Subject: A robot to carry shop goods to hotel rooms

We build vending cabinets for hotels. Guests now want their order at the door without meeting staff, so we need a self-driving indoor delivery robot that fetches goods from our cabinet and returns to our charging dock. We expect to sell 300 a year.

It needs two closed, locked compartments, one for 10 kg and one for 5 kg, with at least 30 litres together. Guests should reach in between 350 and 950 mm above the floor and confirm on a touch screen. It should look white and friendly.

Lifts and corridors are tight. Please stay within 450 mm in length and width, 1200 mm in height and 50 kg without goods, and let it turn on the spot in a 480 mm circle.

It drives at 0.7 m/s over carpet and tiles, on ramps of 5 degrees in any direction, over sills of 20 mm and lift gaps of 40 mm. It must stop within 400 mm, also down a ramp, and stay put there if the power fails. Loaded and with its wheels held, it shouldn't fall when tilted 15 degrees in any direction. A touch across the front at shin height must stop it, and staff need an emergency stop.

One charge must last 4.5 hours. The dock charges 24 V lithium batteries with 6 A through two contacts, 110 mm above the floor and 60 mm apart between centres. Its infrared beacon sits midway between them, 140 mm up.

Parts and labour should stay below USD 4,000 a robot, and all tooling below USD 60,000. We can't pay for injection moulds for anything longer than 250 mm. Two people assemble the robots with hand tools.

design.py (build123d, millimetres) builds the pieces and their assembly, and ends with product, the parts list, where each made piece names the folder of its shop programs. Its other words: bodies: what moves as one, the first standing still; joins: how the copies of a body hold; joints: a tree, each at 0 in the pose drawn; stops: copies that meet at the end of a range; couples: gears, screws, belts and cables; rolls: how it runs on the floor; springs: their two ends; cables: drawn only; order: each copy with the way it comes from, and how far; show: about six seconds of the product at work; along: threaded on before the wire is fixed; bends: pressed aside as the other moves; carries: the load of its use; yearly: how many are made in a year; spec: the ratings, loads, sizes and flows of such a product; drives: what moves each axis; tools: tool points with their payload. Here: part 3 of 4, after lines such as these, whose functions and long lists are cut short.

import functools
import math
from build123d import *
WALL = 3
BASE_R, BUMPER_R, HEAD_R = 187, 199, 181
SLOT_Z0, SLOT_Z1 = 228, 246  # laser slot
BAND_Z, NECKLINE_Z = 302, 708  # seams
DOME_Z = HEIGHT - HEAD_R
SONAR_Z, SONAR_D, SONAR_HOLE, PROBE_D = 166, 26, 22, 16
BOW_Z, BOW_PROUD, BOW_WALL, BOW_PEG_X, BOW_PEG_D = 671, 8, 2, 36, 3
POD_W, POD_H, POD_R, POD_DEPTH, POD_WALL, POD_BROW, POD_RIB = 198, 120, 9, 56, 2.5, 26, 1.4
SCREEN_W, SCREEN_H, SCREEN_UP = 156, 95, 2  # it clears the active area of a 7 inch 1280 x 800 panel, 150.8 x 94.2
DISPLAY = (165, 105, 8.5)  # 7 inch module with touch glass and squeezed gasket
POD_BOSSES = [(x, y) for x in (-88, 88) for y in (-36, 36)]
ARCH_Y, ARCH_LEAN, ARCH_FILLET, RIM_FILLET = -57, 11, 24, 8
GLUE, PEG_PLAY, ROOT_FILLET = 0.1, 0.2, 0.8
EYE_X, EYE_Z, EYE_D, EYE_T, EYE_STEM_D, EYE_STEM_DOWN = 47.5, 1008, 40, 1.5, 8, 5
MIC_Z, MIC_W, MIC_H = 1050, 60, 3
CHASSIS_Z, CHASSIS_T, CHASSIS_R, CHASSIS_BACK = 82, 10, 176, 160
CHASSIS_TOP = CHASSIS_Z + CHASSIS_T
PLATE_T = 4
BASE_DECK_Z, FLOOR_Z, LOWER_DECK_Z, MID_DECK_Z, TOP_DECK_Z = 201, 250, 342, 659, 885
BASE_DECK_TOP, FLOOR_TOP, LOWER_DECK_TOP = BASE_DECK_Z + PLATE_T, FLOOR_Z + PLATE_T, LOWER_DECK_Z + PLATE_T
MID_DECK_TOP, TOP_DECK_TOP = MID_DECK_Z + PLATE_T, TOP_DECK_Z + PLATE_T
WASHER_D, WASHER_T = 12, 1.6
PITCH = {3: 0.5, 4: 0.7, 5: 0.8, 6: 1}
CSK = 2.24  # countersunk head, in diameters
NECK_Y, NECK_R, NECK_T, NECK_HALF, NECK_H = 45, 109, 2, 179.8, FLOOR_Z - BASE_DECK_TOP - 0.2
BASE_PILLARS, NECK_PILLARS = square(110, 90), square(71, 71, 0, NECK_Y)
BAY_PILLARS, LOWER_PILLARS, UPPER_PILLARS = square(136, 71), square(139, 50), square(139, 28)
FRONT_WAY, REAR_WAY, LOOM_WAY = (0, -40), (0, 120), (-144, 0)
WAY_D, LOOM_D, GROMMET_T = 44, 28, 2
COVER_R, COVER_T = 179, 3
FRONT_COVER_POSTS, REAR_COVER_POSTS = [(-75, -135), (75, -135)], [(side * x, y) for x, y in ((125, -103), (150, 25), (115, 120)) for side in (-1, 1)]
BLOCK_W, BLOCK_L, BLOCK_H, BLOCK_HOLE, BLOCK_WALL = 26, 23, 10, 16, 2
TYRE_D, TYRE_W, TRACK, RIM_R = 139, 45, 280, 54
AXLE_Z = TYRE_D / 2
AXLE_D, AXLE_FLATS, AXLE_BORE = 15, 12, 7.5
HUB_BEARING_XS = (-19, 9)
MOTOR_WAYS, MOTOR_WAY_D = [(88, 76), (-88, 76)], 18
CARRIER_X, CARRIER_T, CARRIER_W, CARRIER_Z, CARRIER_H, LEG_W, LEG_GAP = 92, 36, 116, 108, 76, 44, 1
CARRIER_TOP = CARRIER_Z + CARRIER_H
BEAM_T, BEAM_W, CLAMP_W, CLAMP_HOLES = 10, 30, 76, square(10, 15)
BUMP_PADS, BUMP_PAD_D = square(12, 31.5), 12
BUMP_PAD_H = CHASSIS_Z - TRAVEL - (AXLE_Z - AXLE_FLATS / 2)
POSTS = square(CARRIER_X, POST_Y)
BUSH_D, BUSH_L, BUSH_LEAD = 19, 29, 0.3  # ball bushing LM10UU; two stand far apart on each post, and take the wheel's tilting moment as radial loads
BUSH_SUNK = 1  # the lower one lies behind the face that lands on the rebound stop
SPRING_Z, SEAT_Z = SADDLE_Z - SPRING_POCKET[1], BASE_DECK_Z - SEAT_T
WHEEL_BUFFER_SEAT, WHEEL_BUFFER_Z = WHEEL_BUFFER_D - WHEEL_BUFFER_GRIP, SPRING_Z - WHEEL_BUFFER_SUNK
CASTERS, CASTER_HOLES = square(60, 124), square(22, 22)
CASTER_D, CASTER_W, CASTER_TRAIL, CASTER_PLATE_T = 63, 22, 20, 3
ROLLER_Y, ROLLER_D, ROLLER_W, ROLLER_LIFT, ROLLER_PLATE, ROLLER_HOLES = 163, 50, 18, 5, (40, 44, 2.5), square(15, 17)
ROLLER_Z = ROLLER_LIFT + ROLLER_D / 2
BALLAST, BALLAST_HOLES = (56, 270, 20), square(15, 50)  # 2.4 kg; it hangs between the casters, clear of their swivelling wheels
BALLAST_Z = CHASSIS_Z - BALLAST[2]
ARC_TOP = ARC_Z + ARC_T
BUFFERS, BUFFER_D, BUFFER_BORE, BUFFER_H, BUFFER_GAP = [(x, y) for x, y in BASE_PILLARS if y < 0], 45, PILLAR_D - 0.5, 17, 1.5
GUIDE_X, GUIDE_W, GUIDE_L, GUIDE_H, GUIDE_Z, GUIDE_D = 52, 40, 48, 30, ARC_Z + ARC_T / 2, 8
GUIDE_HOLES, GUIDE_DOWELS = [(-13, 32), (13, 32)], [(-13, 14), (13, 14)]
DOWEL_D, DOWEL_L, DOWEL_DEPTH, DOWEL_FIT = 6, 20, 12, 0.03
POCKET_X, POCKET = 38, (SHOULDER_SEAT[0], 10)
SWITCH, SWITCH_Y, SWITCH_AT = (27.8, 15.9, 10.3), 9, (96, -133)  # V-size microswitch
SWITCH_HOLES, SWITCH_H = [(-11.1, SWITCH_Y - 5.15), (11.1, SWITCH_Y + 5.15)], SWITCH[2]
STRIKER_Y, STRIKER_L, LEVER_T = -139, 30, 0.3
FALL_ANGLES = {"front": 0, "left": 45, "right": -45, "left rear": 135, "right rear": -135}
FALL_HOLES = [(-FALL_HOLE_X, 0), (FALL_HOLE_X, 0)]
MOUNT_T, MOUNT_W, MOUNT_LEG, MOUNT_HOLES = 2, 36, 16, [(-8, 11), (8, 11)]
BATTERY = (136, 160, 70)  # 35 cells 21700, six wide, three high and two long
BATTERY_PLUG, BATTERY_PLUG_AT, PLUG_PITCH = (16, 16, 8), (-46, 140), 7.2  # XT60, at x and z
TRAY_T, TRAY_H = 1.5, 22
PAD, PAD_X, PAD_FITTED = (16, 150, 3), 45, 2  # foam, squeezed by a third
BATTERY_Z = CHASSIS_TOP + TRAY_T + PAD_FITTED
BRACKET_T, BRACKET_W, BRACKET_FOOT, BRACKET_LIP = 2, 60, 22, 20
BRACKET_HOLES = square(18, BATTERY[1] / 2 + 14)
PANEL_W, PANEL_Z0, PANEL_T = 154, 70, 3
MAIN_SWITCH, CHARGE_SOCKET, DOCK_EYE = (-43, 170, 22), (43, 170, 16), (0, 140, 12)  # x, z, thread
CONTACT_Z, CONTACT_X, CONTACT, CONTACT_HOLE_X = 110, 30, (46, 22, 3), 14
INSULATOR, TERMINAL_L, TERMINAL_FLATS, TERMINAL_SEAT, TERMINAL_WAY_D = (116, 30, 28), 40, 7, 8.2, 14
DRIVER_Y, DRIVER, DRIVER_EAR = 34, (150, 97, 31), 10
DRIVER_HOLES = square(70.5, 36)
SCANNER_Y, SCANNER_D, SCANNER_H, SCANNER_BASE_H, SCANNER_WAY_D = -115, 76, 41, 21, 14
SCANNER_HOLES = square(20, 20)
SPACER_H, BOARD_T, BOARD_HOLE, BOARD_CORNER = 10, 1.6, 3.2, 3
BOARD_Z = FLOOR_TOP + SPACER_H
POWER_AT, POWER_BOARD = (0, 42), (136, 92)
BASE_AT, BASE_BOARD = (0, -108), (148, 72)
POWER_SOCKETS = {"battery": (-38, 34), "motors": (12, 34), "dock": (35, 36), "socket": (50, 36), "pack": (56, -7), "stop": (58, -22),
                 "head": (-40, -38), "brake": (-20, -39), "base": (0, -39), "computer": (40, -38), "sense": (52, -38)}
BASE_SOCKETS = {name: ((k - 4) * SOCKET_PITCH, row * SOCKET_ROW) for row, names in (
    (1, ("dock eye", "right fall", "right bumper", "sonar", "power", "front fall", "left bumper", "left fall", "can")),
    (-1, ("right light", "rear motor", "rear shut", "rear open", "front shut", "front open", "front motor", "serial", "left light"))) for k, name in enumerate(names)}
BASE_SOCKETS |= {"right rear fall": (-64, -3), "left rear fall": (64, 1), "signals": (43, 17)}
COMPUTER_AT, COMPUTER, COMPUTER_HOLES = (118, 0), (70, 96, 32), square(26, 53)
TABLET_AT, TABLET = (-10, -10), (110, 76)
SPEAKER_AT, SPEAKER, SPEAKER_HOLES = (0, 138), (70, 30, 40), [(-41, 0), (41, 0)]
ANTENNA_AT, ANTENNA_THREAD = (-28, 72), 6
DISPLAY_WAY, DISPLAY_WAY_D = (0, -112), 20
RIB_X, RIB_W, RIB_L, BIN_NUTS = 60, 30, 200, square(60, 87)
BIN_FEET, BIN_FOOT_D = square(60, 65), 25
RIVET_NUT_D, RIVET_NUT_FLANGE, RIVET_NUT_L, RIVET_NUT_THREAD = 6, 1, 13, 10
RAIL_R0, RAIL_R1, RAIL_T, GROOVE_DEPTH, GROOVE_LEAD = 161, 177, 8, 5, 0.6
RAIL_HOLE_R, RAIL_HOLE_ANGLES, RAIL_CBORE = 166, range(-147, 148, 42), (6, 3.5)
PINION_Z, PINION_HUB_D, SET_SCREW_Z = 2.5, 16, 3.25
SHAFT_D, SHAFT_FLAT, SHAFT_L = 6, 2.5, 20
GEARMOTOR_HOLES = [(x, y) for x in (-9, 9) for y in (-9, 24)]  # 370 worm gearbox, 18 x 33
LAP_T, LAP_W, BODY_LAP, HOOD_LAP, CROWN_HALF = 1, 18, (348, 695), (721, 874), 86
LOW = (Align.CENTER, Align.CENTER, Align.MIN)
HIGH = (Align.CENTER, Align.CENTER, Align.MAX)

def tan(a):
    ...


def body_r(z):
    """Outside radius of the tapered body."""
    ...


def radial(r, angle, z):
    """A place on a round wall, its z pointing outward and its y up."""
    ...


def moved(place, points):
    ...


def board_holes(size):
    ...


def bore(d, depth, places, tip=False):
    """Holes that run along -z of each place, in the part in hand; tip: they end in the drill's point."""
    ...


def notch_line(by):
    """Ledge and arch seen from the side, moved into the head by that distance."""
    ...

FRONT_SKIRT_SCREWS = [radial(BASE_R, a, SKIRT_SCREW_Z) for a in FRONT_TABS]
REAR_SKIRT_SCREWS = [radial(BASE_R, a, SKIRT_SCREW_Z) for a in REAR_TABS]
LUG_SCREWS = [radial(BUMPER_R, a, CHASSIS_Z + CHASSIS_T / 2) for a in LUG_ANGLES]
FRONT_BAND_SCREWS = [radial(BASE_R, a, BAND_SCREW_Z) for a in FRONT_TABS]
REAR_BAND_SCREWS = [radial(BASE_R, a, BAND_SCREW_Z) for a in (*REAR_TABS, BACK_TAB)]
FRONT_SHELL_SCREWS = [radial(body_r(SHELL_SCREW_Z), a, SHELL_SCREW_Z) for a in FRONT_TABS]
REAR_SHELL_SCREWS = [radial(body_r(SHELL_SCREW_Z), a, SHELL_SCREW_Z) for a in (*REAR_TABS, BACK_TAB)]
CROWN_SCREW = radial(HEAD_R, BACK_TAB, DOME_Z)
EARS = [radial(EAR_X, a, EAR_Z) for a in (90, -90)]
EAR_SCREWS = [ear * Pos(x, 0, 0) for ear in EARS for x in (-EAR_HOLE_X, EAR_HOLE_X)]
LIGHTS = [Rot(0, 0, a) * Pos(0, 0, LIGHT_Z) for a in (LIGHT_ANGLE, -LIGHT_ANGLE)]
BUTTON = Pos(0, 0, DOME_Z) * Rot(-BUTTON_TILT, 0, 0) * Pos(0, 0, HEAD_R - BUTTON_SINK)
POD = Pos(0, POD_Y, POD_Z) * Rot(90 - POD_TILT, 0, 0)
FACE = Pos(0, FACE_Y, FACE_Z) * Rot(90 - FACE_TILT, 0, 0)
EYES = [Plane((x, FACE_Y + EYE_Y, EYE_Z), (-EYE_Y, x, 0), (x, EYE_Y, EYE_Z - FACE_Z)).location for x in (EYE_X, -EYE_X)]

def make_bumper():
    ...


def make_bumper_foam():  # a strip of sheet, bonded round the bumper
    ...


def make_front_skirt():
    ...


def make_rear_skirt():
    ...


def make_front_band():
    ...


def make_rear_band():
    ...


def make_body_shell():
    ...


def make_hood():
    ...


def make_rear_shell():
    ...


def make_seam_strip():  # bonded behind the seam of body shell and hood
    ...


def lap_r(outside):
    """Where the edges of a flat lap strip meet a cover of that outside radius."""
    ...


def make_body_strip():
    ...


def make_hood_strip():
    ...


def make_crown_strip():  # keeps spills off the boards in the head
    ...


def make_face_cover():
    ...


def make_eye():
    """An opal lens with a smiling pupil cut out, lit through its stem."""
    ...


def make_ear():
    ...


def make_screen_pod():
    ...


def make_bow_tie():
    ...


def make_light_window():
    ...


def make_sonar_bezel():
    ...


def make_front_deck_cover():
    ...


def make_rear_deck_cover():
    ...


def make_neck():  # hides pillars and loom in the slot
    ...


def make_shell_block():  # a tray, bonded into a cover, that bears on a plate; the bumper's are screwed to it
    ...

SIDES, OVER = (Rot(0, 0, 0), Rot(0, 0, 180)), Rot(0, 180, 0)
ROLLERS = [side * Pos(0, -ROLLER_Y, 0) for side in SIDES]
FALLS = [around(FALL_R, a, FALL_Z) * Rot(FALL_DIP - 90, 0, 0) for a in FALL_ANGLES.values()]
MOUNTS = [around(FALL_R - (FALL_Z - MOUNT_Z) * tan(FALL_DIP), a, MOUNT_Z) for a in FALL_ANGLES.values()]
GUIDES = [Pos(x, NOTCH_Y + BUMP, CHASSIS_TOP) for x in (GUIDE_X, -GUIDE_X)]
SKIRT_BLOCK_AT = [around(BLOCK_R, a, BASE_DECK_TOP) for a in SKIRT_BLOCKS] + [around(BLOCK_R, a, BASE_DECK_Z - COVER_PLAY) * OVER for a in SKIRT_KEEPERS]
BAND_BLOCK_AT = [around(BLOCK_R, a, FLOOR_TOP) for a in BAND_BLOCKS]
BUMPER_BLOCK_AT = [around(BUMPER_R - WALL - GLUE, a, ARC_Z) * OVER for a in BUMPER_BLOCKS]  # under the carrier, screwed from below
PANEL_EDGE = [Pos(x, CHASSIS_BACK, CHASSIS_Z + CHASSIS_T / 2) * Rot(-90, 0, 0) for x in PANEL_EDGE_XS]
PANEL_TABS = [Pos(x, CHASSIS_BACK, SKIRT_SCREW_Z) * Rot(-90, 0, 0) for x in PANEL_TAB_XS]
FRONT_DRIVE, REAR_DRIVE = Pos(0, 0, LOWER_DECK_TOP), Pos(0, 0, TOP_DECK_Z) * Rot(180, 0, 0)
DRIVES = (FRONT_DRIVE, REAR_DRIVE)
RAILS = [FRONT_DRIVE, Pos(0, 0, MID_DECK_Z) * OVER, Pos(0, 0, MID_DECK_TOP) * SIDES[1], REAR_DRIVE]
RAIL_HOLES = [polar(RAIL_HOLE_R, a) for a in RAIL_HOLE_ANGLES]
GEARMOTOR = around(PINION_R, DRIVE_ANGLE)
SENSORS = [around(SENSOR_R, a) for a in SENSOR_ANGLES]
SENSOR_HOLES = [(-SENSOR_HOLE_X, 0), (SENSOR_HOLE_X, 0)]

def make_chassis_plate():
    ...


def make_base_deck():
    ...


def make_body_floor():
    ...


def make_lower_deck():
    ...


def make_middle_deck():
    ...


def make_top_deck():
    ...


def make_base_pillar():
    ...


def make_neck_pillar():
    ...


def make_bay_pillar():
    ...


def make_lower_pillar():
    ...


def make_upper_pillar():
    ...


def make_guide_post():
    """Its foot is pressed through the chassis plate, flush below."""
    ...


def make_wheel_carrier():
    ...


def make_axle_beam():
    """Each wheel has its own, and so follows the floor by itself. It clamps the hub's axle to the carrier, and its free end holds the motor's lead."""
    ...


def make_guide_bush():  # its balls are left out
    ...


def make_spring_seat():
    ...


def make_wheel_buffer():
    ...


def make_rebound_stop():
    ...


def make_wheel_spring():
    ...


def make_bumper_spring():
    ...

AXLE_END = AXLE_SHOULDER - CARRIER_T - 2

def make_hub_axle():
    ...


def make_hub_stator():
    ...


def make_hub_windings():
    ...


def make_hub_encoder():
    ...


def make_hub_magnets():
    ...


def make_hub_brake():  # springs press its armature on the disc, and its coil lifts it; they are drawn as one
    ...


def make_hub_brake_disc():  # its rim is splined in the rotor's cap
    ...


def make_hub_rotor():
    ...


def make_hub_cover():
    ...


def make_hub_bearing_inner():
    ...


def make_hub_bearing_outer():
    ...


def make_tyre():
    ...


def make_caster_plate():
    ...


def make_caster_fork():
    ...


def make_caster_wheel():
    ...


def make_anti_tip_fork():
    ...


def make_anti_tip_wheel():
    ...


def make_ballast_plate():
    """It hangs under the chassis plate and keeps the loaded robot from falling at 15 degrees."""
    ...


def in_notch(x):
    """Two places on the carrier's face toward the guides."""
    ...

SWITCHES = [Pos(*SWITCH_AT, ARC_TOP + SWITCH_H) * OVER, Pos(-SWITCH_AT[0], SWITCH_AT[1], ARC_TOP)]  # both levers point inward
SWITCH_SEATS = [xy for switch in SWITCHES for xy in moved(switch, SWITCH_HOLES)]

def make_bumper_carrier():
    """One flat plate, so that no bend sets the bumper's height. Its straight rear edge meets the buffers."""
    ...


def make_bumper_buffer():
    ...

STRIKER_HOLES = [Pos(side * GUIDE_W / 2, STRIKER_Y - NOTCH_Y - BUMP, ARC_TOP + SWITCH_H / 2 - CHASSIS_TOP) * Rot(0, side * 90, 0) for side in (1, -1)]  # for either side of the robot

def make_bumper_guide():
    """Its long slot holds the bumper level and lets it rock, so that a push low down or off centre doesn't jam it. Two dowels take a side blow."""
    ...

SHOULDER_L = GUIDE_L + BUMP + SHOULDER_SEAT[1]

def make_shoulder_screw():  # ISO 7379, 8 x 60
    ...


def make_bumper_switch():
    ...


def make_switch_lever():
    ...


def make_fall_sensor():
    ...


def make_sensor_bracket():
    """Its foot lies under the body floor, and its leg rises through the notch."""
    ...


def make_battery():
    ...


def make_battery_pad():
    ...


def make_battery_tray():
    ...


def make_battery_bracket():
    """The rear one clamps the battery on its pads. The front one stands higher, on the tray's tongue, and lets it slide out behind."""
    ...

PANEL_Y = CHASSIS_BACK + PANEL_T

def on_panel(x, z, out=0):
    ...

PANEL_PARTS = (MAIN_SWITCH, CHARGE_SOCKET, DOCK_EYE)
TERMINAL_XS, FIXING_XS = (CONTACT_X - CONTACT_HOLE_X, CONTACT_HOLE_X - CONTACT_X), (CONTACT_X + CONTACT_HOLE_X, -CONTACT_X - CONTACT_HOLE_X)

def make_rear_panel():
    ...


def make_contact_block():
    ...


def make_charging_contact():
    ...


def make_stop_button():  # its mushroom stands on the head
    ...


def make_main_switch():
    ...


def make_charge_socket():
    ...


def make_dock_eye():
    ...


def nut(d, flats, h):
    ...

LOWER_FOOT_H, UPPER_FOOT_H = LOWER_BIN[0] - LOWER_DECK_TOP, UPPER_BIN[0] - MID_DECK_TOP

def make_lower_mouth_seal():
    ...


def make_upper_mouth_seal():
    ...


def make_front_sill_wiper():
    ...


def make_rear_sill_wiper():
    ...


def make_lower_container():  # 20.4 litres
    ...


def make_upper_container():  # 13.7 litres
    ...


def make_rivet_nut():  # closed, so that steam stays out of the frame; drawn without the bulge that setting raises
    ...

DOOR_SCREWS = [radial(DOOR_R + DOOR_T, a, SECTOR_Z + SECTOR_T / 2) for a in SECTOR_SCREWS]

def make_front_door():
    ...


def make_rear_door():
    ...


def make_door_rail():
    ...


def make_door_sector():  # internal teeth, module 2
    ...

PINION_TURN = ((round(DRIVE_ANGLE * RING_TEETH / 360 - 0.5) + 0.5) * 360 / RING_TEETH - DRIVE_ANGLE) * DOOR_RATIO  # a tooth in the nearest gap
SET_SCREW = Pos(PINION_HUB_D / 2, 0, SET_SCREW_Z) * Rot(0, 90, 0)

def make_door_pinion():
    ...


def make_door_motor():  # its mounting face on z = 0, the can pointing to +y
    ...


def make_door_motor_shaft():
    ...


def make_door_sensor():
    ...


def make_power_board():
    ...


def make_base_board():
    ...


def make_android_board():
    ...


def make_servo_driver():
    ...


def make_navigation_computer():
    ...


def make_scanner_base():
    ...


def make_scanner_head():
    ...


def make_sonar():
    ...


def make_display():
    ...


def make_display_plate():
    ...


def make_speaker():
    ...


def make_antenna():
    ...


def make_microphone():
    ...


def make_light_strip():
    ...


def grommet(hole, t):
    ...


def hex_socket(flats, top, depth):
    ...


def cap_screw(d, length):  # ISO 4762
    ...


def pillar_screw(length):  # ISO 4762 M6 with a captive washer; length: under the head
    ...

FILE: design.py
@functools.cache
def button_screw(d, length):  # ISO 7380
    head, key = {3: (5.7, 2), 4: (7.6, 2.5), 5: (9.5, 3)}[d]
    with BuildPart() as part:
        Cylinder(head / 2, 0.55 * d, align=LOW)
        fillet(part.edges().sort_by(Axis.Z)[-1], 0.45 * d)
        Cylinder(d / 2, length, align=HIGH)
        hex_socket(key, 0.55 * d, 0.35 * d)
    return part.part


@functools.cache
def flush_screw(d, length):  # ISO 10642
    with BuildPart() as part:
        Cone(d / 2, CSK * d / 2, (CSK - 1) * d / 2, align=HIGH)
        Cylinder(d / 2, length, align=HIGH)
        hex_socket({3: 2, 4: 2.5}[d], 0, 0.4 * d)
    return part.part


def dowel(length):  # ISO 2338
    with BuildPart() as part:
        Cylinder(DOWEL_D / 2, length, align=LOW)
        chamfer(part.edges().filter_by(GeomType.CIRCLE), DOWEL_D / 10)
    return part.part


def tapping_screw():  # 2.9 x 9.5
    with BuildPart() as part:
        Cylinder(2.75, 2.4, align=LOW)
        fillet(part.edges().sort_by(Axis.Z)[-1], 1)
        Cylinder(1.45, 9.5, align=HIGH)
    return part.part


def set_screw():  # ISO 4026 M3 x 5
    with BuildPart() as part:
        Cylinder(1.5, 5, align=HIGH)
        hex_socket(1.5, 0, 2)
    return part.part


def spacer(h):  # hexagon spacer M3, male and female
    with BuildPart() as part:
        with BuildSketch():
            RegularPolygon(2.75, 6, major_radius=False)
        extrude(amount=h)
        Cylinder(1.5, 4, align=HIGH)
        bore(3, 7, [Pos(0, 0, h)])
    return part.part


def rubber_foot(d, h):
    with BuildPart() as part:
        Cone(0.42 * d, d / 2, h, align=HIGH)
    return part.part


def make_eye_led():
    with BuildPart() as part:
        Cylinder(2.5, 8.6, align=LOW)
        fillet(part.edges().sort_by(Axis.Z)[-1], 2.4)
        Cylinder(2.9, 1, align=LOW)
        Box(3, 0.5, 4, align=HIGH)
    return part.part


# ---- Where everything sits. Left is +x.

def up(points, z):
    """Screws driven from above, their heads on the level z."""
    return [Pos(x, y, z) for x, y in points]


def under(points, z):
    """Screws driven from below."""
    return [Pos(x, y, z) * Rot(180, 0, 0) for x, y in points]


def each(places, within):
    return [a * b for a in places for b in within]


HUBS = each(SIDES, [Pos(TRACK / 2, 0, AXLE_Z)])
CARRIERS = each(SIDES, [Pos(CARRIER_X, 0, 0)])
BEAM_TOP = AXLE_Z - AXLE_FLATS / 2
CASTER_AT = up(CASTERS, 0)
SHOULDERS = each(GUIDES, [Pos(0, GUIDE_L, GUIDE_Z - CHASSIS_TOP) * Rot(-90, 0, 0)])
STRIKERS = [guide * hole * Pos(0, 0, -DOWEL_DEPTH) for guide, hole in zip(GUIDES, STRIKER_HOLES)]
BRACKETS = [Pos(0, 0, CHASSIS_TOP), Pos(0, 0, CHASSIS_TOP + TRAY_T) * Rot(0, 0, 180)]
TERMINAL_ENDS = [on_panel(x, CONTACT_Z, INSULATOR[2] - TERMINAL_L) * Rot(180, 0, 0) for x in TERMINAL_XS]
BODY_LAP_Z, BODY_LEAN = sum(BODY_LAP) / 2, math.degrees(math.atan2(BASE_R - HEAD_R, NECKLINE_Z - BAND_Z))
BODY_STRIPS = [radial(lap_r(body_r(BODY_LAP_Z)), a, BODY_LAP_Z) * Rot(-BODY_LEAN, 0, 0) for a in (90, -90)]
HOOD_STRIPS = [radial(lap_r(HEAD_R), a, sum(HOOD_LAP) / 2) for a in (90, -90)]
SERVO_DRIVER = Pos(0, DRIVER_Y, BASE_DECK_Z) * Rot(0, 180, 0)
SCANNER = Pos(0, SCANNER_Y, BASE_DECK_TOP)
SONAR = radial(BASE_R, 0, SONAR_Z)
BOARD_HOLES = moved(Pos(*POWER_AT), board_holes(POWER_BOARD)) + moved(Pos(*BASE_AT), board_holes(BASE_BOARD))
TABLET_HOLES, TABLET_Z = moved(Pos(*TABLET_AT), board_holes(TABLET)), TOP_DECK_TOP + SPACER_H
COVER_Z = SLOT_Z0 - COVER_T
COVER_POST_H = COVER_Z - BASE_DECK_TOP
MOTORS = each(DRIVES, [GEARMOTOR * Pos(0, 0, -PLATE_T)])
PINIONS = each(DRIVES, [GEARMOTOR * Rot(0, 0, PINION_TURN) * Pos(0, 0, PINION_Z)])
DOOR_SENSORS = each(DRIVES, SENSORS)
DISPLAY_BACK = POD * Pos(0, 0, -POD_WALL - DISPLAY[2])
EYE_LEDS = each(EYES, [Pos(0, -EYE_STEM_DOWN, -10)])
ARCH_CORNER = notch_line(WALL + GLUE)[1]
MICROPHONE = Pos(0, ARCH_CORNER[0] + (MIC_Z - ARCH_CORNER[1]) * tan(ARCH_LEAN), MIC_Z) * Rot(90 - ARCH_LEAN, 0, 0)
RING_NUTS = {22: (27, 5), 16: (19, 4), 12: (15, 3)}  # across flats, height
BEHIND_PANEL = {part: on_panel(*part[:2], -PANEL_T) * Rot(180, 0, 0) for part in PANEL_PARTS}

if __name__ == "__main__":
    eye, ear, light, strip, block = make_eye(), make_ear(), make_light_window(), make_light_strip(), make_shell_block()
    base_pillar, neck_pillar, bay_pillar, lower_pillar, upper_pillar = make_base_pillar(), make_neck_pillar(), make_bay_pillar(), make_lower_pillar(), make_upper_pillar()
    guide_post, carrier, beam, bush, rebound, wheel_spring, spring_seat = make_guide_post(), make_wheel_carrier(), make_axle_beam(), make_guide_bush(), make_rebound_stop(), make_wheel_spring(), make_spring_seat()
    pad, lower_foot, upper_foot = rubber_foot(BUMP_PAD_D, BUMP_PAD_H), rubber_foot(BIN_FOOT_D, LOWER_FOOT_H), rubber_foot(BIN_FOOT_D, UPPER_FOOT_H)
    roller_fork, roller_wheel, mount, body_strip, hood_strip = make_anti_tip_fork(), make_anti_tip_wheel(), make_sensor_bracket(), make_body_strip(), make_hood_strip()
    axle, stator, windings, encoder, magnets, rotor, hub_cover = make_hub_axle(), make_hub_stator(), make_hub_windings(), make_hub_encoder(), make_hub_magnets(), make_hub_rotor(), make_hub_cover()
    inner_ring, outer_ring, tyre, brake, disc = make_hub_bearing_inner(), make_hub_bearing_outer(), make_tyre(), make_hub_brake(), make_hub_brake_disc()
    caster_plate, caster_fork, caster_wheel = make_caster_plate(), make_caster_fork(), make_caster_wheel()
    guide, shoulder, bumper_spring, switch, lever, fall = make_bumper_guide(), make_shoulder_screw(), make_bumper_spring(), make_bumper_switch(), make_switch_lever(), make_fall_sensor()
    rail, sector, pinion, motor, shaft, sensor = make_door_rail(), make_door_sector(), make_door_pinion(), make_door_motor(), make_door_motor_shaft(), make_door_sensor()
    contact, rivet_nut, led, grub, tapping = make_charging_contact(), make_rivet_nut(), make_eye_led(), set_screw(), tapping_screw()
    ring_nut, terminal = {d: nut(d, *size) for d, size in RING_NUTS.items()}, nut(4, TERMINAL_FLATS, TERMINAL_L)
    long_spacer, short_spacer, cover_post = spacer(COVER_POST_H), spacer(SPACER_H), nut(3, 5.5, COVER_POST_H)
    neck_grommet, loom_grommet = grommet(WAY_D, PLATE_T), grommet(LOOM_D, PLATE_T)
    battery_pad, bracket, buffer, guide_dowel, striker = make_battery_pad(), make_battery_bracket(), make_bumper_buffer(), dowel(DOWEL_L), dowel(STRIKER_L)
    wheel_buffer = make_wheel_buffer()
    bearings = each(HUBS, [Pos(x, 0, 0) for x in HUB_BEARING_XS])
    assembly = Compound(children=[
        make_chassis_plate(),  # Chassis plate-1
        *[p * grommet(MOTOR_WAY_D, CHASSIS_T) for p in up(MOTOR_WAYS, CHASSIS_Z)],  # Chassis grommet
        *[p * caster_plate for p in CASTER_AT],  # Caster plate
        *[p * caster_fork for p in CASTER_AT],  # Caster fork
        *[p * Pos(0, CASTER_TRAIL, CASTER_D / 2) * caster_wheel for p in CASTER_AT],  # Caster wheel
        *[p * button_screw(5, 12) for p in each(CASTER_AT, under(CASTER_HOLES, CHASSIS_Z - CASTER_PLATE_T))],  # Caster screw
        *[p * roller_fork for p in ROLLERS],  # Anti-tip fork
        *[p * Pos(0, 0, ROLLER_Z) * roller_wheel for p in ROLLERS],  # Anti-tip wheel
        *[p * button_screw(4, 12) for p in each(ROLLERS, under(ROLLER_HOLES, CHASSIS_Z - ROLLER_PLATE[2]))],  # Anti-tip screw
        Pos(0, 0, BALLAST_Z) * make_ballast_plate(),  # Ballast plate-1
        *[p * cap_screw(5, 25) for p in under(BALLAST_HOLES, BALLAST_Z)],  # Ballast screw
        *[p * base_pillar for p in up(BASE_PILLARS, CHASSIS_TOP)],  # Base pillar
        *[p * pillar_screw(20) for p in under(BASE_PILLARS, CHASSIS_Z)],  # Base pillar foot screw
        *[p * guide_post for p in up(POSTS, CHASSIS_Z)],  # Guide post
        *[p * rebound for p in up(POSTS, CHASSIS_TOP)],  # Rebound stop
        *[p * carrier for p in CARRIERS],  # Wheel carrier
        *[p * bush for p in up(POSTS, CARRIER_TOP - BUSH_L) + up(POSTS, CARRIER_Z + BUSH_SUNK)],  # Guide bush
        *[p * Pos(0, 0, BEAM_TOP - BEAM_T) * beam for p in CARRIERS],  # Axle beam
        *[p * pad for p in each(CARRIERS, under(BUMP_PADS, BEAM_TOP))],  # Bump pad
        *[p * cap_screw(5, 25) for p in each(CARRIERS, under(CLAMP_HOLES, BEAM_TOP - BEAM_T))],  # Clamp screw
        *[p * Pos(0, 0, WHEEL_BUFFER_Z) * wheel_buffer for p in CARRIERS],  # Wheel buffer
        *[p * Pos(0, 0, SPRING_Z) * wheel_spring for p in CARRIERS],  # Wheel spring
        *[p * Pos(0, 0, SEAT_Z) * spring_seat for p in CARRIERS],  # Spring seat
        *[p * axle for p in HUBS],  # Hub axle
        *[p * stator for p in HUBS],  # Hub stator
        *[p * windings for p in HUBS],  # Hub windings
        *[p * encoder for p in HUBS],  # Hub encoder
        *[p * brake for p in HUBS],  # Hub brake
        *[p * disc for p in HUBS],  # Hub brake disc
        *[p * inner_ring for p in bearings],  # Hub bearing inner ring
        *[p * outer_ring for p in bearings],  # Hub bearing outer ring
        *[p * magnets for p in HUBS],  # Hub magnets
        *[p * rotor for p in HUBS],  # Hub rotor
        *[p * hub_cover for p in HUBS],  # Hub cover
        *[p * tyre for p in HUBS],  # Tyre
        *[p * buffer for p in up(BUFFERS, CHASSIS_TOP)],  # Bumper buffer
        *[p * guide_dowel for p in each(GUIDES, up(GUIDE_DOWELS, -CHASSIS_T))],  # Guide dowel
        *[p * guide for p in GUIDES],  # Bumper guide
        *[p * striker for p in STRIKERS],  # Striker pin
        *[p * cap_screw(4, 35) for p in each(GUIDES, up(GUIDE_HOLES, GUIDE_H))],  # Guide screw
        make_bumper_carrier(),  # Bumper carrier-1
        *[p * Pos(0, 0, -POCKET[1]) * bumper_spring for p in in_notch(POCKET_X)],  # Bumper spring
        *[p * shoulder for p in SHOULDERS],  # Shoulder screw
        *[p * switch for p in SWITCHES],  # Bumper switch
        *[p * lever for p in SWITCHES],  # Switch lever
        *[p * cap_screw(3, 16) for p in up(SWITCH_SEATS, ARC_TOP + SWITCH_H)],  # Switch screw
        make_bumper(),  # Bumper-1
        make_bumper_foam(),  # Bumper foam-1
        *[p * block for p in BUMPER_BLOCK_AT + SKIRT_BLOCK_AT + BAND_BLOCK_AT],  # Shell block
        *[p * Pos(0, BLOCK_HOLE, BLOCK_WALL) * button_screw(4, 10) for p in BUMPER_BLOCK_AT],  # Block screw
        Pos(0, 0, CHASSIS_TOP) * make_battery_tray(),  # Battery tray-1
        *[Pos(x, 0, CHASSIS_TOP + TRAY_T) * battery_pad for x in (PAD_X, -PAD_X)],  # Battery pad
        Pos(0, 0, BATTERY_Z) * make_battery(),  # Battery-1
        *[p * bracket for p in BRACKETS],  # Battery bracket
        *[p * button_screw(4, 10) for p in each(BRACKETS, up([(x, y) for x, y in BRACKET_HOLES if y > 0], BRACKET_T))],  # Bracket screw
        make_rear_panel(),  # Rear panel-1
        *[p * Pos(0, 0, PANEL_T) * button_screw(4, 10) for p in PANEL_EDGE],  # Panel foot screw
        *[p * Pos(0, 0, PANEL_T) * button_screw(4, 8) for p in PANEL_TABS],  # Panel top screw
        BUTTON * make_stop_button(),  # Stop button-1
        on_panel(*MAIN_SWITCH[:2]) * make_main_switch(),  # Main switch-1
        on_panel(*CHARGE_SOCKET[:2]) * make_charge_socket(),  # Charge socket-1
        on_panel(*DOCK_EYE[:2]) * make_dock_eye(),  # Dock receiver-1
        *[p * ring_nut[22] for p in (BUTTON * Pos(0, 0, -WALL) * OVER, BEHIND_PANEL[MAIN_SWITCH])],  # Ring nut M22
        BEHIND_PANEL[CHARGE_SOCKET] * ring_nut[16],  # Ring nut M16-1
        BEHIND_PANEL[DOCK_EYE] * ring_nut[12],  # Ring nut M12-1
        on_panel(0, CONTACT_Z) * make_contact_block(),  # Contact block-1
        *[on_panel(x, CONTACT_Z, INSULATOR[2]) * contact for x in (CONTACT_X, -CONTACT_X)],  # Charging contact
        *[on_panel(x, CONTACT_Z, INSULATOR[2] + CONTACT[2]) * flush_screw(4, 12) for x in FIXING_XS + TERMINAL_XS],  # Contact screw
        *[p * Pos(0, 0, -TERMINAL_L) * terminal for p in TERMINAL_ENDS],  # Terminal post
        *[p * button_screw(4, 8) for p in TERMINAL_ENDS],  # Terminal screw
        *[on_panel(x, CONTACT_Z, -PANEL_T) * Rot(180, 0, 0) * button_screw(4, 12) for x in (CONTACT_X, -CONTACT_X)],  # Contact block screw
        make_base_deck(),  # Base deck-1
        *[p * pillar_screw(16) for p in up(BASE_PILLARS, BASE_DECK_TOP)],  # Base pillar top screw
        *[p * cap_screw(5, 16) for p in up(POSTS, BASE_DECK_TOP)],  # Guide post top screw
        SERVO_DRIVER * make_servo_driver(),  # Servo driver-1
        *[SERVO_DRIVER * p * button_screw(4, 6) for p in up(DRIVER_HOLES, 2)],  # Driver screw
        SCANNER * make_scanner_base(),  # Scanner base-1
        SCANNER * make_scanner_head(),  # Scanner head-1
        *[SCANNER * p * button_screw(3, 8) for p in under(SCANNER_HOLES, -PLATE_T)],  # Scanner screw
        *[p * neck_pillar for p in up(NECK_PILLARS, BASE_DECK_TOP)],  # Neck pillar
        *[p * pillar_screw(16) for p in under(NECK_PILLARS, BASE_DECK_Z)],  # Neck pillar foot screw
        *[p * neck_grommet for z in (BASE_DECK_Z, FLOOR_Z) for p in up([FRONT_WAY, REAR_WAY], z)],  # Neck grommet
        *[p * long_spacer for p in up(REAR_COVER_POSTS, BASE_DECK_TOP)],  # Cover spacer
        *[p * cover_post for p in up(FRONT_COVER_POSTS, BASE_DECK_TOP)],  # Cover post
        *[p * button_screw(3, 10) for p in under(FRONT_COVER_POSTS, BASE_DECK_Z)],  # Cover post screw
        make_front_skirt(),  # Front skirt-1
        SONAR * make_sonar_bezel(),  # Sonar bezel-1
        SONAR * Pos(0, 0, 1) * make_sonar(),  # Sonar-1
        make_rear_skirt(),  # Rear skirt-1
        *[p * flush_screw(3, 8) for p in FRONT_SKIRT_SCREWS + REAR_SKIRT_SCREWS + LUG_SCREWS],  # Skirt screw
        Pos(0, NECK_Y, BASE_DECK_TOP) * Rot(0, 0, 180) * make_neck(),  # Neck-1
        Pos(0, 0, COVER_Z) * make_front_deck_cover(),  # Front deck cover-1
        Pos(0, 0, COVER_Z) * make_rear_deck_cover(),  # Rear deck cover-1
        *[p * button_screw(3, 8) for p in up(FRONT_COVER_POSTS + REAR_COVER_POSTS, SLOT_Z0)],  # Cover screw
        make_body_floor(),  # Body floor-1
        *[p * pillar_screw(16) for p in up(NECK_PILLARS, FLOOR_TOP)],  # Neck pillar top screw
        *[p * bay_pillar for p in up(BAY_PILLARS, FLOOR_TOP)],  # Bay pillar
        *[p * pillar_screw(16) for p in under(BAY_PILLARS, FLOOR_Z)],  # Bay pillar foot screw
        *[p * mount for p in MOUNTS],  # Sensor bracket
        *[p * button_screw(3, 6) for p in each(MOUNTS, up(MOUNT_HOLES, MOUNT_T + PLATE_T))],  # Sensor bracket screw
        *[p * fall for p in FALLS],  # Fall sensor
        *[p * button_screw(3, 5) for p in each(FALLS, under(FALL_HOLES, -2))],  # Fall sensor screw
        *[p * short_spacer for p in up(BOARD_HOLES, FLOOR_TOP) + up(TABLET_HOLES, TOP_DECK_TOP)],  # Board spacer
        Pos(*POWER_AT, BOARD_Z) * make_power_board(),  # Power board-1
        Pos(*BASE_AT, BOARD_Z) * make_base_board(),  # Base board-1
        *[p * button_screw(3, 6) for p in up(BOARD_HOLES, BOARD_Z + BOARD_T) + up(TABLET_HOLES, TABLET_Z + BOARD_T)],  # Board screw
        Pos(*COMPUTER_AT, FLOOR_TOP) * make_navigation_computer(),  # Navigation computer-1
        *[Pos(*COMPUTER_AT) * p * button_screw(3, 6) for p in up(COMPUTER_HOLES, FLOOR_TOP + 2)],  # Computer screw
        make_front_band(),  # Front band-1
        *[p * light for p in LIGHTS],  # Light window
        *[p * strip for p in LIGHTS],  # Light strip
        make_rear_band(),  # Rear band-1
        *[p * flush_screw(3, 8) for p in FRONT_BAND_SCREWS + REAR_BAND_SCREWS],  # Band screw
        make_lower_deck(),  # Lower deck-1
        *[p * pillar_screw(16) for p in up(BAY_PILLARS, LOWER_DECK_TOP)],  # Bay pillar top screw
        *[p * lower_pillar for p in up(LOWER_PILLARS, LOWER_DECK_TOP)],  # Lower pillar
        *[p * pillar_screw(16) for p in under(LOWER_PILLARS, LOWER_DECK_Z)],  # Lower pillar foot screw
        *[Pos(*LOOM_WAY, z) * loom_grommet for z in (LOWER_DECK_Z, MID_DECK_Z, TOP_DECK_Z)],  # Loom grommet
        Pos(*DISPLAY_WAY, TOP_DECK_Z) * grommet(DISPLAY_WAY_D, PLATE_T),  # Display grommet-1
        *[p * rail for p in RAILS],  # Door rail
        *[p * cap_screw(3, 8) for p in each(RAILS, up(RAIL_HOLES, RAIL_T - RAIL_CBORE[1]))],  # Rail screw
        *[p * motor for p in MOTORS],  # Door motor
        *[p * Rot(0, 0, PINION_TURN) * shaft for p in MOTORS],  # Door motor shaft
        *[drive * GEARMOTOR * p * button_screw(3, 8) for drive in DRIVES for p in up(GEARMOTOR_HOLES, 0)],  # Motor screw
        *[p * pinion for p in PINIONS],  # Door pinion
        *[p * SET_SCREW * Pos(0, 0, SHAFT_FLAT + 5 - PINION_HUB_D / 2) * grub for p in PINIONS],  # Set screw
        *[p * sensor for p in DOOR_SENSORS],  # Door sensor
        *[p * button_screw(3, 6) for p in each(DOOR_SENSORS, up(SENSOR_HOLES, 2))],  # Door sensor screw
        FRONT_DRIVE * make_front_door(),  # Front door-1
        REAR_DRIVE * make_rear_door(),  # Rear door-1
        *[p * sector for p in DRIVES],  # Door sector
        *[p * flush_screw(3, 10) for p in each(DRIVES, DOOR_SCREWS)],  # Sector screw
        make_lower_container(),  # Lower container-1
        make_upper_container(),  # Upper container-1

        make_lower_mouth_seal(),  # Lower mouth seal-1
        SIDES[1] * make_upper_mouth_seal(),  # Upper mouth seal-1
        *[p * lower_foot for p in under(BIN_FEET, LOWER_DECK_TOP)],  # Lower container foot
        *[p * upper_foot for p in under(BIN_FEET, MID_DECK_TOP)],  # Upper container foot
        *[p * rivet_nut for z in (MID_DECK_Z, TOP_DECK_Z) for p in under(BIN_NUTS, z)],  # Rivet nut
        *[p * button_screw(4, 12) for z in (MID_DECK_TOP, TOP_DECK_TOP) for p in up(BIN_NUTS, z)],  # Container screw
        make_middle_deck(),  # Middle deck-1
        *[p * pillar_screw(16) for p in up(LOWER_PILLARS, MID_DECK_TOP)],  # Lower pillar top screw
        *[p * upper_pillar for p in up(UPPER_PILLARS, MID_DECK_TOP)],  # Upper pillar
        *[p * pillar_screw(16) for p in under(UPPER_PILLARS, MID_DECK_Z)],  # Upper pillar foot screw
        make_top_deck(),  # Top deck-1
        *[p * pillar_screw(16) for p in up(UPPER_PILLARS, TOP_DECK_TOP)],  # Upper pillar top screw
        Pos(*TABLET_AT, TABLET_Z) * make_android_board(),  # Android board-1
        Pos(*SPEAKER_AT, TOP_DECK_TOP) * make_speaker(),  # Speaker-1
        *[Pos(*SPEAKER_AT) * p * button_screw(3, 6) for p in up(SPEAKER_HOLES, TOP_DECK_TOP + 2)],  # Speaker screw
        Pos(*ANTENNA_AT, TOP_DECK_TOP) * make_antenna(),  # Antenna-1
        under([ANTENNA_AT], TOP_DECK_Z)[0] * nut(ANTENNA_THREAD, 10, 3.2),  # Antenna nut-1
        make_body_shell(),  # Body shell-1
        make_front_sill_wiper(),  # Front sill wiper-1
        Pos(0, 0, NECKLINE_Z) * make_seam_strip(),  # Seam strip-1
        make_hood(),  # Hood-1
        *[p * body_strip for p in BODY_STRIPS],  # Body strip
        *[p * hood_strip for p in HOOD_STRIPS],  # Hood strip
        Pos(0, 0, DOME_Z) * Rot(-90, 0, 0) * make_crown_strip(),  # Crown strip-1
        Pos(0, 0, BOW_Z) * make_bow_tie(),  # Bow tie-1
        FACE * make_face_cover(),  # Face-1
        *[p * eye for p in EYES],  # Eye
        *[p * led for p in EYE_LEDS],  # Eye LED
        MICROPHONE * make_microphone(),  # Microphone-1
        POD * make_screen_pod(),  # Screen pod-1
        POD * Pos(0, SCREEN_UP, -POD_WALL) * make_display(),  # Display-1
        DISPLAY_BACK * make_display_plate(),  # Display plate-1
        *[DISPLAY_BACK * p * tapping for p in under(POD_BOSSES, -TRAY_T)],  # Display screw
        make_rear_shell(),  # Rear shell-1
        SIDES[1] * make_rear_sill_wiper(),  # Rear sill wiper-1
        *[p * flush_screw(3, 8) for p in [*FRONT_SHELL_SCREWS, *REAR_SHELL_SCREWS, CROWN_SCREW]],  # Shell screw
        *[p * ear for p in EARS],  # Ear
        *[p * flush_screw(3, 20) for p in EAR_SCREWS],  # Ear screw
    ])


# ---- The product

def copies(name, *numbers):
    """One number n: the copies 1 to n; two: from the first to the second."""
    first, last = (1, *numbers)[-2:]
    return [f"{name}-{k}" for k in range(first, last + 1)]


def made(material, finish, *names):
    return {name: {"folder": name.lower().replace(" ", "_"), "material": material, "finish": finish} for name in names}


def bought(what, finish, grams, **more):
    return {"bought": what, "finish": finish, "grams": grams, **more}


def standard(what, *names):
    return {name: {"bought": what} for name in names}


def thread(male, d, start, end, pitch=None):
    return {"male": male, "d": d, "pitch": pitch or PITCH[d], "from": list(start), "to": list(end)}


def panel_thread(d):
    return [thread(True, d, (0, 0, 0), (0, 0, -12), 1)]


def spacer_threads(h):
    return [thread(True, 3, (0, 0, 0), (0, 0, -4)), thread(False, 3, (0, 0, h), (0, 0, h - 7))]


def at(place, x=0, y=0, z=0):
    return [round(v, 2) for v in (place * Pos(x, y, z)).position]


def lead(d, finish, *corners):
    """A cable along straight runs, with bends of 3.2 diameters' radius at the corners."""
    corners = [Vector(*c) for c in corners]
    ways = [(b - a).normalized() for a, b in zip(corners, corners[1:])]
    through = [(corners[0], ways[0])]
    for corner, a, b in zip(corners[1:], ways, ways[1:]):
        leg = 3.2 * d * tan(a.get_angle(b) / 2)
        through += [(corner - a * leg, a), (corner + b * leg, b)]
    through.append((corners[-1], ways[-1]))
    through = [through[0], *[q for p, q in zip(through, through[1:]) if (q[0] - p[0]).length > 0.5]]
    return {"d": d, "finish": finish, "through": [["frame", [round(v, 2) for v in p], [round(v, 3) for v in way]] for p, way in through]}


PLUG_Z, TABLET_PLUG_Z = BOARD_Z + BOARD_T + 6, TABLET_Z + BOARD_T + 7
RED, BLACK, GREY, BLUE = "red rubber", "black rubber", "grey rubber", "blue rubber"


def to_socket(name, level, dx=0):
    """The last two corners of a cable that comes down from that level into a board's socket."""
    (x, y), (u, v) = (POWER_AT, POWER_SOCKETS[name]) if name in POWER_SOCKETS else (BASE_AT, BASE_SOCKETS[name])
    return [(x + u + dx, y + v, level), (x + u + dx, y + v, PLUG_Z)]


def riser(way, dx, dy, z0, z1):
    """Two corners: an upright run through one of the cable ways."""
    return [(way[0] + dx, way[1] + dy, z) for z in (z0, z1)]


def to_tablet(dx, row, level):
    x, y = TABLET_AT[0] + dx, TABLET_AT[1] + row * (TABLET[1] / 2 - 4)
    return [(x, y, level), (x, y, TABLET_PLUG_Z)]


def from_battery(pole, y):
    """The first two corners of a cable that leaves the battery's plug."""
    x, z = BATTERY_PLUG_AT[0] + pole * PLUG_PITCH / 2, BATTERY_PLUG_AT[1]
    return [(x, BATTERY[1] / 2 + BATTERY_PLUG[1], z), (x, y, z)]


def from_panel(x, z, depth, y):
    """The first two corners of a cable that leaves a part of the rear panel, that deep behind its face."""
    return [(x, PANEL_Y - depth, z), (x, y, z)]


def from_fall(name, level):
    """A fall sensor's lead leaves its upper side, and climbs inside the band to that level."""
    place = FALLS[list(FALL_ANGLES).index(name)]
    knee = at(place, 0, -9.5, -7)
    return [at(place, 0, -5.5, -7), knee, (*knee[:2], level)]


def hub_lead(k):
    """The hub motor's lead: out of the axle, tied to its beam for its first bend, then in a free bow under the chassis, and up to the driver."""
    side = (1, -1)[k - 1]
    x, y = side * MOTOR_WAYS[0][0], MOTOR_WAYS[0][1]
    cable = lead(7, BLACK, (side * (TRACK / 2 + AXLE_END), 0, AXLE_Z), (side * 48, 0, AXLE_Z), (side * 40, 62, 67), (x, y, 67), (x, y, DRIVER_PORT_Z), (side * DRIVER_SIDE, y - 2, DRIVER_PORT_Z))
    return {**cable, "through": [[f"{NAMES[k]} axle", *point[1:]] for point in cable["through"][:3]] + cable["through"][5:]}


def bumper_lead(k):
    """A bumper switch's lead: it leaves the carrier upward, and its free length takes the stroke."""
    side = (1, -1)[k - 1]
    x, y, z = at(SWITCHES[k - 1], 6, SWITCH_Y + SWITCH[1] / 2, SWITCH_H / 2)
    cable = lead(2.5, GREY, (x, y, z), (x, y + 10, z), (x, y + 10, 174), (side * 22, -108, 174), *riser(FRONT_WAY, side * 12, -10, 174, 297), *to_socket(f"{NAMES[k]} bumper", 297))
    return {**cable, "through": [["bumper", *point[1:]] for point in cable["through"][:3]] + cable["through"][4:]}


DRIVER_BACK, DRIVER_FRONT, DRIVER_SIDE, DRIVER_PORT_Z = DRIVER_Y + DRIVER[1] / 2, DRIVER_Y - DRIVER[1] / 2, DRIVER[0] / 2 - DRIVER_EAR, BASE_DECK_Z - 17
TERMINAL_DEPTH = TERMINAL_L + 2 - INSULATOR[2]
PORT_X, TABLET_PORT_X = COMPUTER_AT[0] - COMPUTER[0] / 2, TABLET_AT[0] - TABLET[0] / 2
HUB = "hub servo motor 5.5 inch, brushless, 24 V 150 W, 3 N m (9 peak), spring-applied brake 3.5 N m (24 V 7 W), 4096-step magnetic encoder, two 6002-2RS bearings, IP54"
CASTER = "swivel plate caster, 63 mm polyurethane wheel, 40 kg"
ROLLER = "rigid plate caster, 50 mm polyurethane wheel, 77 high, 40 kg"
GEARMOTOR_NAME = "worm geared motor 370, 24 V 3 W, 60 rpm, 0.3 N m, self-locking"
SCANNER_NAME = "laser scanner 360 degrees, 25 m, 5 V 3 W, with brushless motor"
SWITCH_NAME = "short hinge lever microswitch, V size, 0.5 N, gold contacts, 30 V 0.1 A"
WHITE, FRAME = "white plastic", "dark grey paint"
NAMES = {1: "left", 2: "right"}


def hub_fixed(k):
    return [f"{part}-{k}" for part in ("Hub axle", "Hub stator", "Hub windings", "Hub encoder", "Hub brake")] + copies("Hub bearing inner ring", 2 * k - 1, 2 * k)


def hub_turning(k):
    return [f"{part}-{k}" for part in ("Hub rotor", "Hub cover", "Hub magnets", "Hub brake disc", "Tyre")] + copies("Hub bearing outer ring", 2 * k - 1, 2 * k)


def axle_copies(k):
    """What rises and falls with one wheel, and doesn't turn."""
    bushes = copies("Guide bush", 2 * k - 1, 2 * k) + copies("Guide bush", 2 * k + 3, 2 * k + 4)
    return [f"Axle beam-{k}", f"Wheel carrier-{k}", f"Wheel buffer-{k}", *hub_fixed(k), *bushes, *copies("Bump pad", 4 * k - 3, 4 * k), *copies("Clamp screw", 4 * k - 3, 4 * k)]


def put(names, way=None, travel=40):
    step = {"put": [names] if isinstance(names, str) else names}
    return {**step, "from": [round(v, 4) for v in way], "travel": travel} if way else step


def axis_of(place, sign=1):
    return [sign * v for v in Plane(place).z_dir]


def one_by_one(name, first, places, travel=30, sign=1):
    """Steps for copies that each come in along their own axis."""
    return [put(f"{name}-{first + k}", axis_of(p, sign), travel) for k, p in enumerate(places)]


def group(name, steps, way, travel):
    return [{"group": name, "steps": steps}, put(f"@{name}", way, travel)]


ABOVE, BELOW, AHEAD, BEHIND = (0, 0, 1), (0, 0, -1), (0, -1, 0), (0, 1, 0)


def wheel_steps(k):
    bushes = [put(copies("Guide bush", first, first + 1), way, travel) for first, way, travel in ((2 * k - 1, ABOVE, 40), (2 * k + 3, BELOW, 80))]
    return [
        *group(f"{NAMES[k]} carrier", [put(f"Wheel carrier-{k}"), put(f"Wheel buffer-{k}", ABOVE), *bushes], ABOVE, 150), put(hub_fixed(k) + hub_turning(k), BELOW, 150),
        *group(f"{NAMES[k]} beam", [put(f"Axle beam-{k}"), put(copies("Bump pad", 4 * k - 3, 4 * k), ABOVE)], BELOW, 80), put(copies("Clamp screw", 4 * k - 3, 4 * k), BELOW),
    ]


def fall_steps(k):
    """The sensor goes on its bracket, and that slides into its notch from the rim."""
    beam, rim = axis_of(FALLS[k - 1], -1), axis_of(MOUNTS[k - 1] * Rot(90, 0, 0))
    return group(f"fall sensor {k}", [put(f"Sensor bracket-{k}"), put(f"Fall sensor-{k}", beam), put(copies("Fall sensor screw", 2 * k - 1, 2 * k), beam)], rim, 60)


def drive_steps(k, way):
    """Motor, pinion and sensors of one door; way: the side of the deck that the door is on."""
    return [
        put([f"Door motor-{k}", f"Door motor shaft-{k}"], [-v for v in way]), put(copies("Motor screw", 4 * k - 3, 4 * k), way),
        put(f"Door pinion-{k}", way), {"put": [f"Set screw-{k}"], "path": [[round(30 * v, 3) for v in axis_of(PINIONS[k - 1] * SET_SCREW)], [40 * v for v in way]]},
        put(copies("Door sensor", 2 * k - 1, 2 * k), way), put(copies("Door sensor screw", 4 * k - 3, 4 * k), way),
    ]


def door_steps(k, name, travel):
    screws = each([DRIVES[k - 1]], DOOR_SCREWS)
    return group(name.lower(), [put(f"{name}-1"), put(f"Door sector-{k}", (BEHIND, AHEAD)[k - 1], 80), *one_by_one("Sector screw", 3 * k - 2, screws)], ABOVE, travel)


def container_steps(k, name, travel):
    tub = f"{name} container"
    return group(tub.lower(), [put(f"{tub}-1"), put(copies("Rivet nut", 4 * k - 3, 4 * k), ABOVE), put(f"{name} mouth seal-1", (AHEAD, BEHIND)[k - 1], 80)], ABOVE, travel)


def washer_screws(length, grams, *names):
    tip = WASHER_T - length
    return {name: bought(f"socket cap screw M6 x {length} with captive washer", "zinc steel", grams, threads=[thread(True, 6, (0, 0, 0), (0, 0, tip))]) for name in names}


product = {
    "name": "Contactless hotel delivery robot",
    "yearly": 300,
    "pieces": {
        **made("ABS", WHITE, "Bumper", "Front skirt", "Rear skirt", "Front band", "Rear band", "Body shell", "Hood", "Rear shell", "Seam strip", "Body strip", "Hood strip", "Crown strip", "Screen pod", "Shell block", "Front door", "Rear door"),
        **made("ABS", "black plastic", "Ear", "Sonar bezel", "Neck"),
        **made("ABS", "dark grey plastic", "Front deck cover", "Rear deck cover"),
        **made("ABS", "#e0102c plastic", "Bow tie"),
        **made("PC", "#0c0c12 plastic", "Face"),
        **made("PC", WHITE, "Eye"),
        **made("PC", "#6a80ff plastic", "Light window"),
        **made("HDPE", "light grey plastic", "Lower container", "Upper container"),
        **made("acetal (POM)", "black plastic", "Door rail", "Bumper guide", "Contact block", "Spring seat"),
        **made("acetal (POM)", WHITE, "Door sector"),  # white, for the reflective sensors
        **made("mild steel S235", FRAME, "Chassis plate", "Base deck", "Body floor", "Lower deck", "Rear panel"),
        **made("aluminium 5052-H32", "aluminium", "Middle deck", "Top deck"),  # what stands high is light
        **made("mild steel S235", "zinc steel", "Axle beam", "Ballast plate", "Battery tray", "Battery bracket", "Sensor bracket", "Display plate"),
        **made("free-cutting steel 11SMnPb30", "zinc steel", "Base pillar", "Neck pillar", "Bay pillar"),
        **made("hardened shaft steel", "chrome", "Guide post"),
        **made("aluminium 6061-T6", "aluminium", "Wheel carrier", "Bumper carrier", "Lower pillar", "Upper pillar"),
        **made("brass C360", "brass", "Door pinion"),
        **made("brass C260", "nickel", "Charging contact"),
        **made("spring steel", "blackened steel", "Wheel spring", "Bumper spring"),
        **made("rubber NBR", "black rubber", "Rebound stop", "Wheel buffer", "Bumper buffer"),
        **made("foam", "black rubber", "Battery pad"),
        **made("foam", "light grey rubber", "Bumper foam"),
        **made("FR4", "green plastic", "Power board", "Base board"),
        "Hub axle": bought(HUB, "steel", 115), "Hub stator": bought(HUB, "blackened steel", 600), "Hub windings": bought(HUB, "copper", 420), "Hub encoder": bought(HUB, "green plastic", 20),
        "Hub bearing inner ring": bought(HUB, "steel", 10), "Hub bearing outer ring": bought(HUB, "steel", 22), "Hub magnets": bought(HUB, "nickel", 200),
        "Hub brake": bought(HUB, "blackened steel", 470), "Hub brake disc": bought(HUB, "dark grey plastic", 26),
        "Hub rotor": bought(HUB, "aluminium", 690), "Hub cover": bought(HUB, "aluminium", 130), "Tyre": bought(HUB, "black rubber", 350, material="rubber"),
        "Caster plate": bought(CASTER, "zinc steel", 115), "Caster fork": bought(CASTER, "zinc steel", 105), "Caster wheel": bought(CASTER, "dark grey plastic", 80),
        "Anti-tip fork": bought(ROLLER, "zinc steel", 85), "Anti-tip wheel": bought(ROLLER, "dark grey plastic", 40),
        "Door motor": bought(GEARMOTOR_NAME, "zinc steel", 150, threads=[thread(False, 3, (x, y, 0), (x, y, -5)) for x, y in GEARMOTOR_HOLES]),
        "Door motor shaft": bought(GEARMOTOR_NAME, "steel", 15),
        "Scanner base": bought(SCANNER_NAME, "black plastic", 120, threads=[thread(False, 3, (x, y, 0), (x, y, 6)) for x, y in SCANNER_HOLES]),
        "Scanner head": bought(SCANNER_NAME, "black plastic", 70),
        "Bumper switch": bought(SWITCH_NAME, "black plastic", 6), "Switch lever": bought(SWITCH_NAME, "steel", 0.3, material="stainless spring steel 301", flexible=True),  # the lever is hinged
        "Guide bush": bought("linear ball bushing LM10UU, 10 x 19 x 29, sealed", "steel", 30),
        "Shoulder screw": bought("shoulder screw ISO 7379 8 x 60, M6", "blackened steel", 31, threads=[thread(True, 6, (0, 0, -SHOULDER_L), (0, 0, -SHOULDER_L - 11))]),
        "Battery": bought("lithium-ion battery pack 24 V 24 Ah, 35 cells 21700, with protection board, 50 A fuse, thermistor, XT60 plug, XT30 charging plug and pull strap", "blue plastic", 3500),
        "Servo driver": bought("two-channel hub servo driver 24 V, 15 A a channel (30 peak), CAN, two brake outputs", "blackened steel", 430),
        "Navigation computer": bought("fanless navigation computer 12 V 12 W", "aluminium", 380),
        "Android board": bought("six-core Android board 12 V 8 W, 2 GB, 16 GB, with 4G modem and heat sink", "green plastic", 130),
        "Display": bought("7 inch touch display 1280 x 800, 5 V 2 W, with foam gasket", "#1560f5 plastic", 160),
        "Speaker": bought("boxed speaker 4 ohm 3 W", "black plastic", 55),
        "Microphone": bought("self-adhesive microphone strip 3.3 V", "black plastic", 4),
        "Antenna": bought("4G stub antenna, M6 stud", "black plastic", 20, threads=[thread(True, ANTENNA_THREAD, (0, 0, 0), (0, 0, -9))]),
        "Sonar": bought("ultrasonic range sensor 5 V, 16 mm", "black plastic", 12),
        "Fall sensor": bought("infrared time-of-flight fall sensor 5 V, range 1.3 m, beam 25 degrees, switching output", "black plastic", 5),
        "Door sensor": bought("reflective limit sensor 5 V, range 6 mm", "black plastic", 4),
        "Light strip": bought("self-adhesive blue LED strip 24 V 1 W", "#4060ff plastic", 3),
        "Stop button": bought("emergency stop button 22 mm, mushroom 40, two break contacts, 24 V 3 A", "red plastic", 45, threads=panel_thread(22)),
        "Main switch": bought("latching main switch 22 mm, 36 V 40 A", "black plastic", 35, threads=panel_thread(22)),
        "Charge socket": bought("charging socket GX16, 2 poles, 30 V 7 A", "nickel", 14, threads=panel_thread(16)),
        "Dock receiver": bought("infrared dock receiver M12, 5 V", "black plastic", 6, threads=panel_thread(12)),
        **{f"Ring nut M{d}": bought(f"panel nut M{d} x 1", "nickel", grams, threads=[thread(False, d, (0, 0, 0), (0, 0, RING_NUTS[d][1]), 1)]) for d, grams in ((22, 10), (16, 3.5), (12, 2))},
        "Rivet nut": bought("blind rivet nut M4, knurled, closed end", "zinc steel", 2.2, threads=[thread(False, 4, (0, 0, 0), (0, 0, RIVET_NUT_THREAD))]),
        "Terminal post": bought("hexagon spacer M4 x 40, female", "brass", 11, threads=[thread(False, 4, (0, 0, 0), (0, 0, TERMINAL_L))]),
        "Cover spacer": bought("hexagon spacer M3 x 20, male and female", "brass", 4, threads=spacer_threads(COVER_POST_H)),
        "Cover post": bought("hexagon spacer M3 x 20, female", "brass", 3.5, threads=[thread(False, 3, (0, 0, 0), (0, 0, COVER_POST_H))]),
        "Board spacer": bought("hexagon spacer M3 x 10, male and female", "brass", 2, threads=spacer_threads(SPACER_H)),
        **{f"{name} mouth seal": bought(f"push-on edge seal for a 3 mm wall, with flocked lip, food grade, ring of {length} mm", "light grey rubber", grams, material="rubber EPDM")
           for name, length, grams in (("Lower", 930, 22), ("Upper", 770, 18))},
        **{f"{name} sill wiper": bought(f"self-adhesive lip seal, flocked, {foot} foot, 280 mm", "white rubber", 3, material="rubber EPDM") for name, foot in (("Front", "angled"), ("Rear", "straight"))},
        "Neck grommet": bought("rubber grommet for a 44 hole in 4 mm", "black rubber", 3, material="rubber EPDM"),
        "Loom grommet": bought("rubber grommet for a 28 hole in 4 mm", "black rubber", 2, material="rubber EPDM"),
        "Chassis grommet": bought("rubber grommet for an 18 hole in 10 mm", "black rubber", 1.7, material="rubber EPDM"),
        "Display grommet": bought("rubber grommet for a 20 hole in 4 mm", "black rubber", 1, material="rubber EPDM"),
        **standard(f"FOOT {BUMP_PAD_D}x{BUMP_PAD_H}", "Bump pad"),
        **standard(f"FOOT {BIN_FOOT_D}x{LOWER_FOOT_H}", "Lower container foot"),
        **standard(f"FOOT {BIN_FOOT_D}x{UPPER_FOOT_H}", "Upper container foot"),
        **standard("LED 5", "Eye LED"),
        **washer_screws(20, 7.5, "Base pillar foot screw"),
        **washer_screws(16, 6.8, "Base pillar top screw", *[f"{storey} pillar {end} screw" for storey in ("Neck", "Bay", "Lower", "Upper") for end in ("foot", "top")]),
        **standard("ISO4762 M5x25", "Clamp screw", "Ballast screw"),
        **standard("ISO4762 M5x16", "Guide post top screw"),
        **standard("ISO4762 M4x35", "Guide screw"),
        **standard("ISO4762 M3x16", "Switch screw"),
        **standard("ISO4762 M3x8", "Rail screw"),
        **standard("ISO7380 M5x12", "Caster screw"),
        **standard("ISO7380 M4x12", "Container screw", "Contact block screw", "Anti-tip screw"),
        **standard("ISO7380 M4x10", "Bracket screw", "Panel foot screw", "Block screw"),
        **standard("ISO7380 M4x8", "Panel top screw", "Terminal screw"),  # the ring terminals under the terminal screws are left out
        **standard("ISO7380 M4x6", "Driver screw"),
        **standard("ISO7380 M3x10", "Cover post screw"),
        **standard("ISO7380 M3x8", "Scanner screw", "Cover screw", "Motor screw"),
        **standard("ISO7380 M3x6", "Board screw", "Computer screw", "Door sensor screw", "Speaker screw", "Sensor bracket screw"),
        **standard("ISO7380 M3x5", "Fall sensor screw"),
        **standard("ISO10642 M4x12", "Contact screw"),
        **standard("ISO10642 M3x20", "Ear screw"),
        **standard("ISO10642 M3x10", "Sector screw"),
        **standard("ISO10642 M3x8", "Skirt screw", "Band screw", "Shell screw"),
        **standard("ISO4026 M3x5", "Set screw"),
        **standard("TAPPING 2.9x9.5", "Display screw"),
        **standard(f"ISO2338 {DOWEL_D}x{DOWEL_L}", "Guide dowel"),
        **standard(f"ISO2338 {DOWEL_D}x{STRIKER_L}", "Striker pin"),
        **standard("ISO4035 M6", "Antenna nut"),
    },
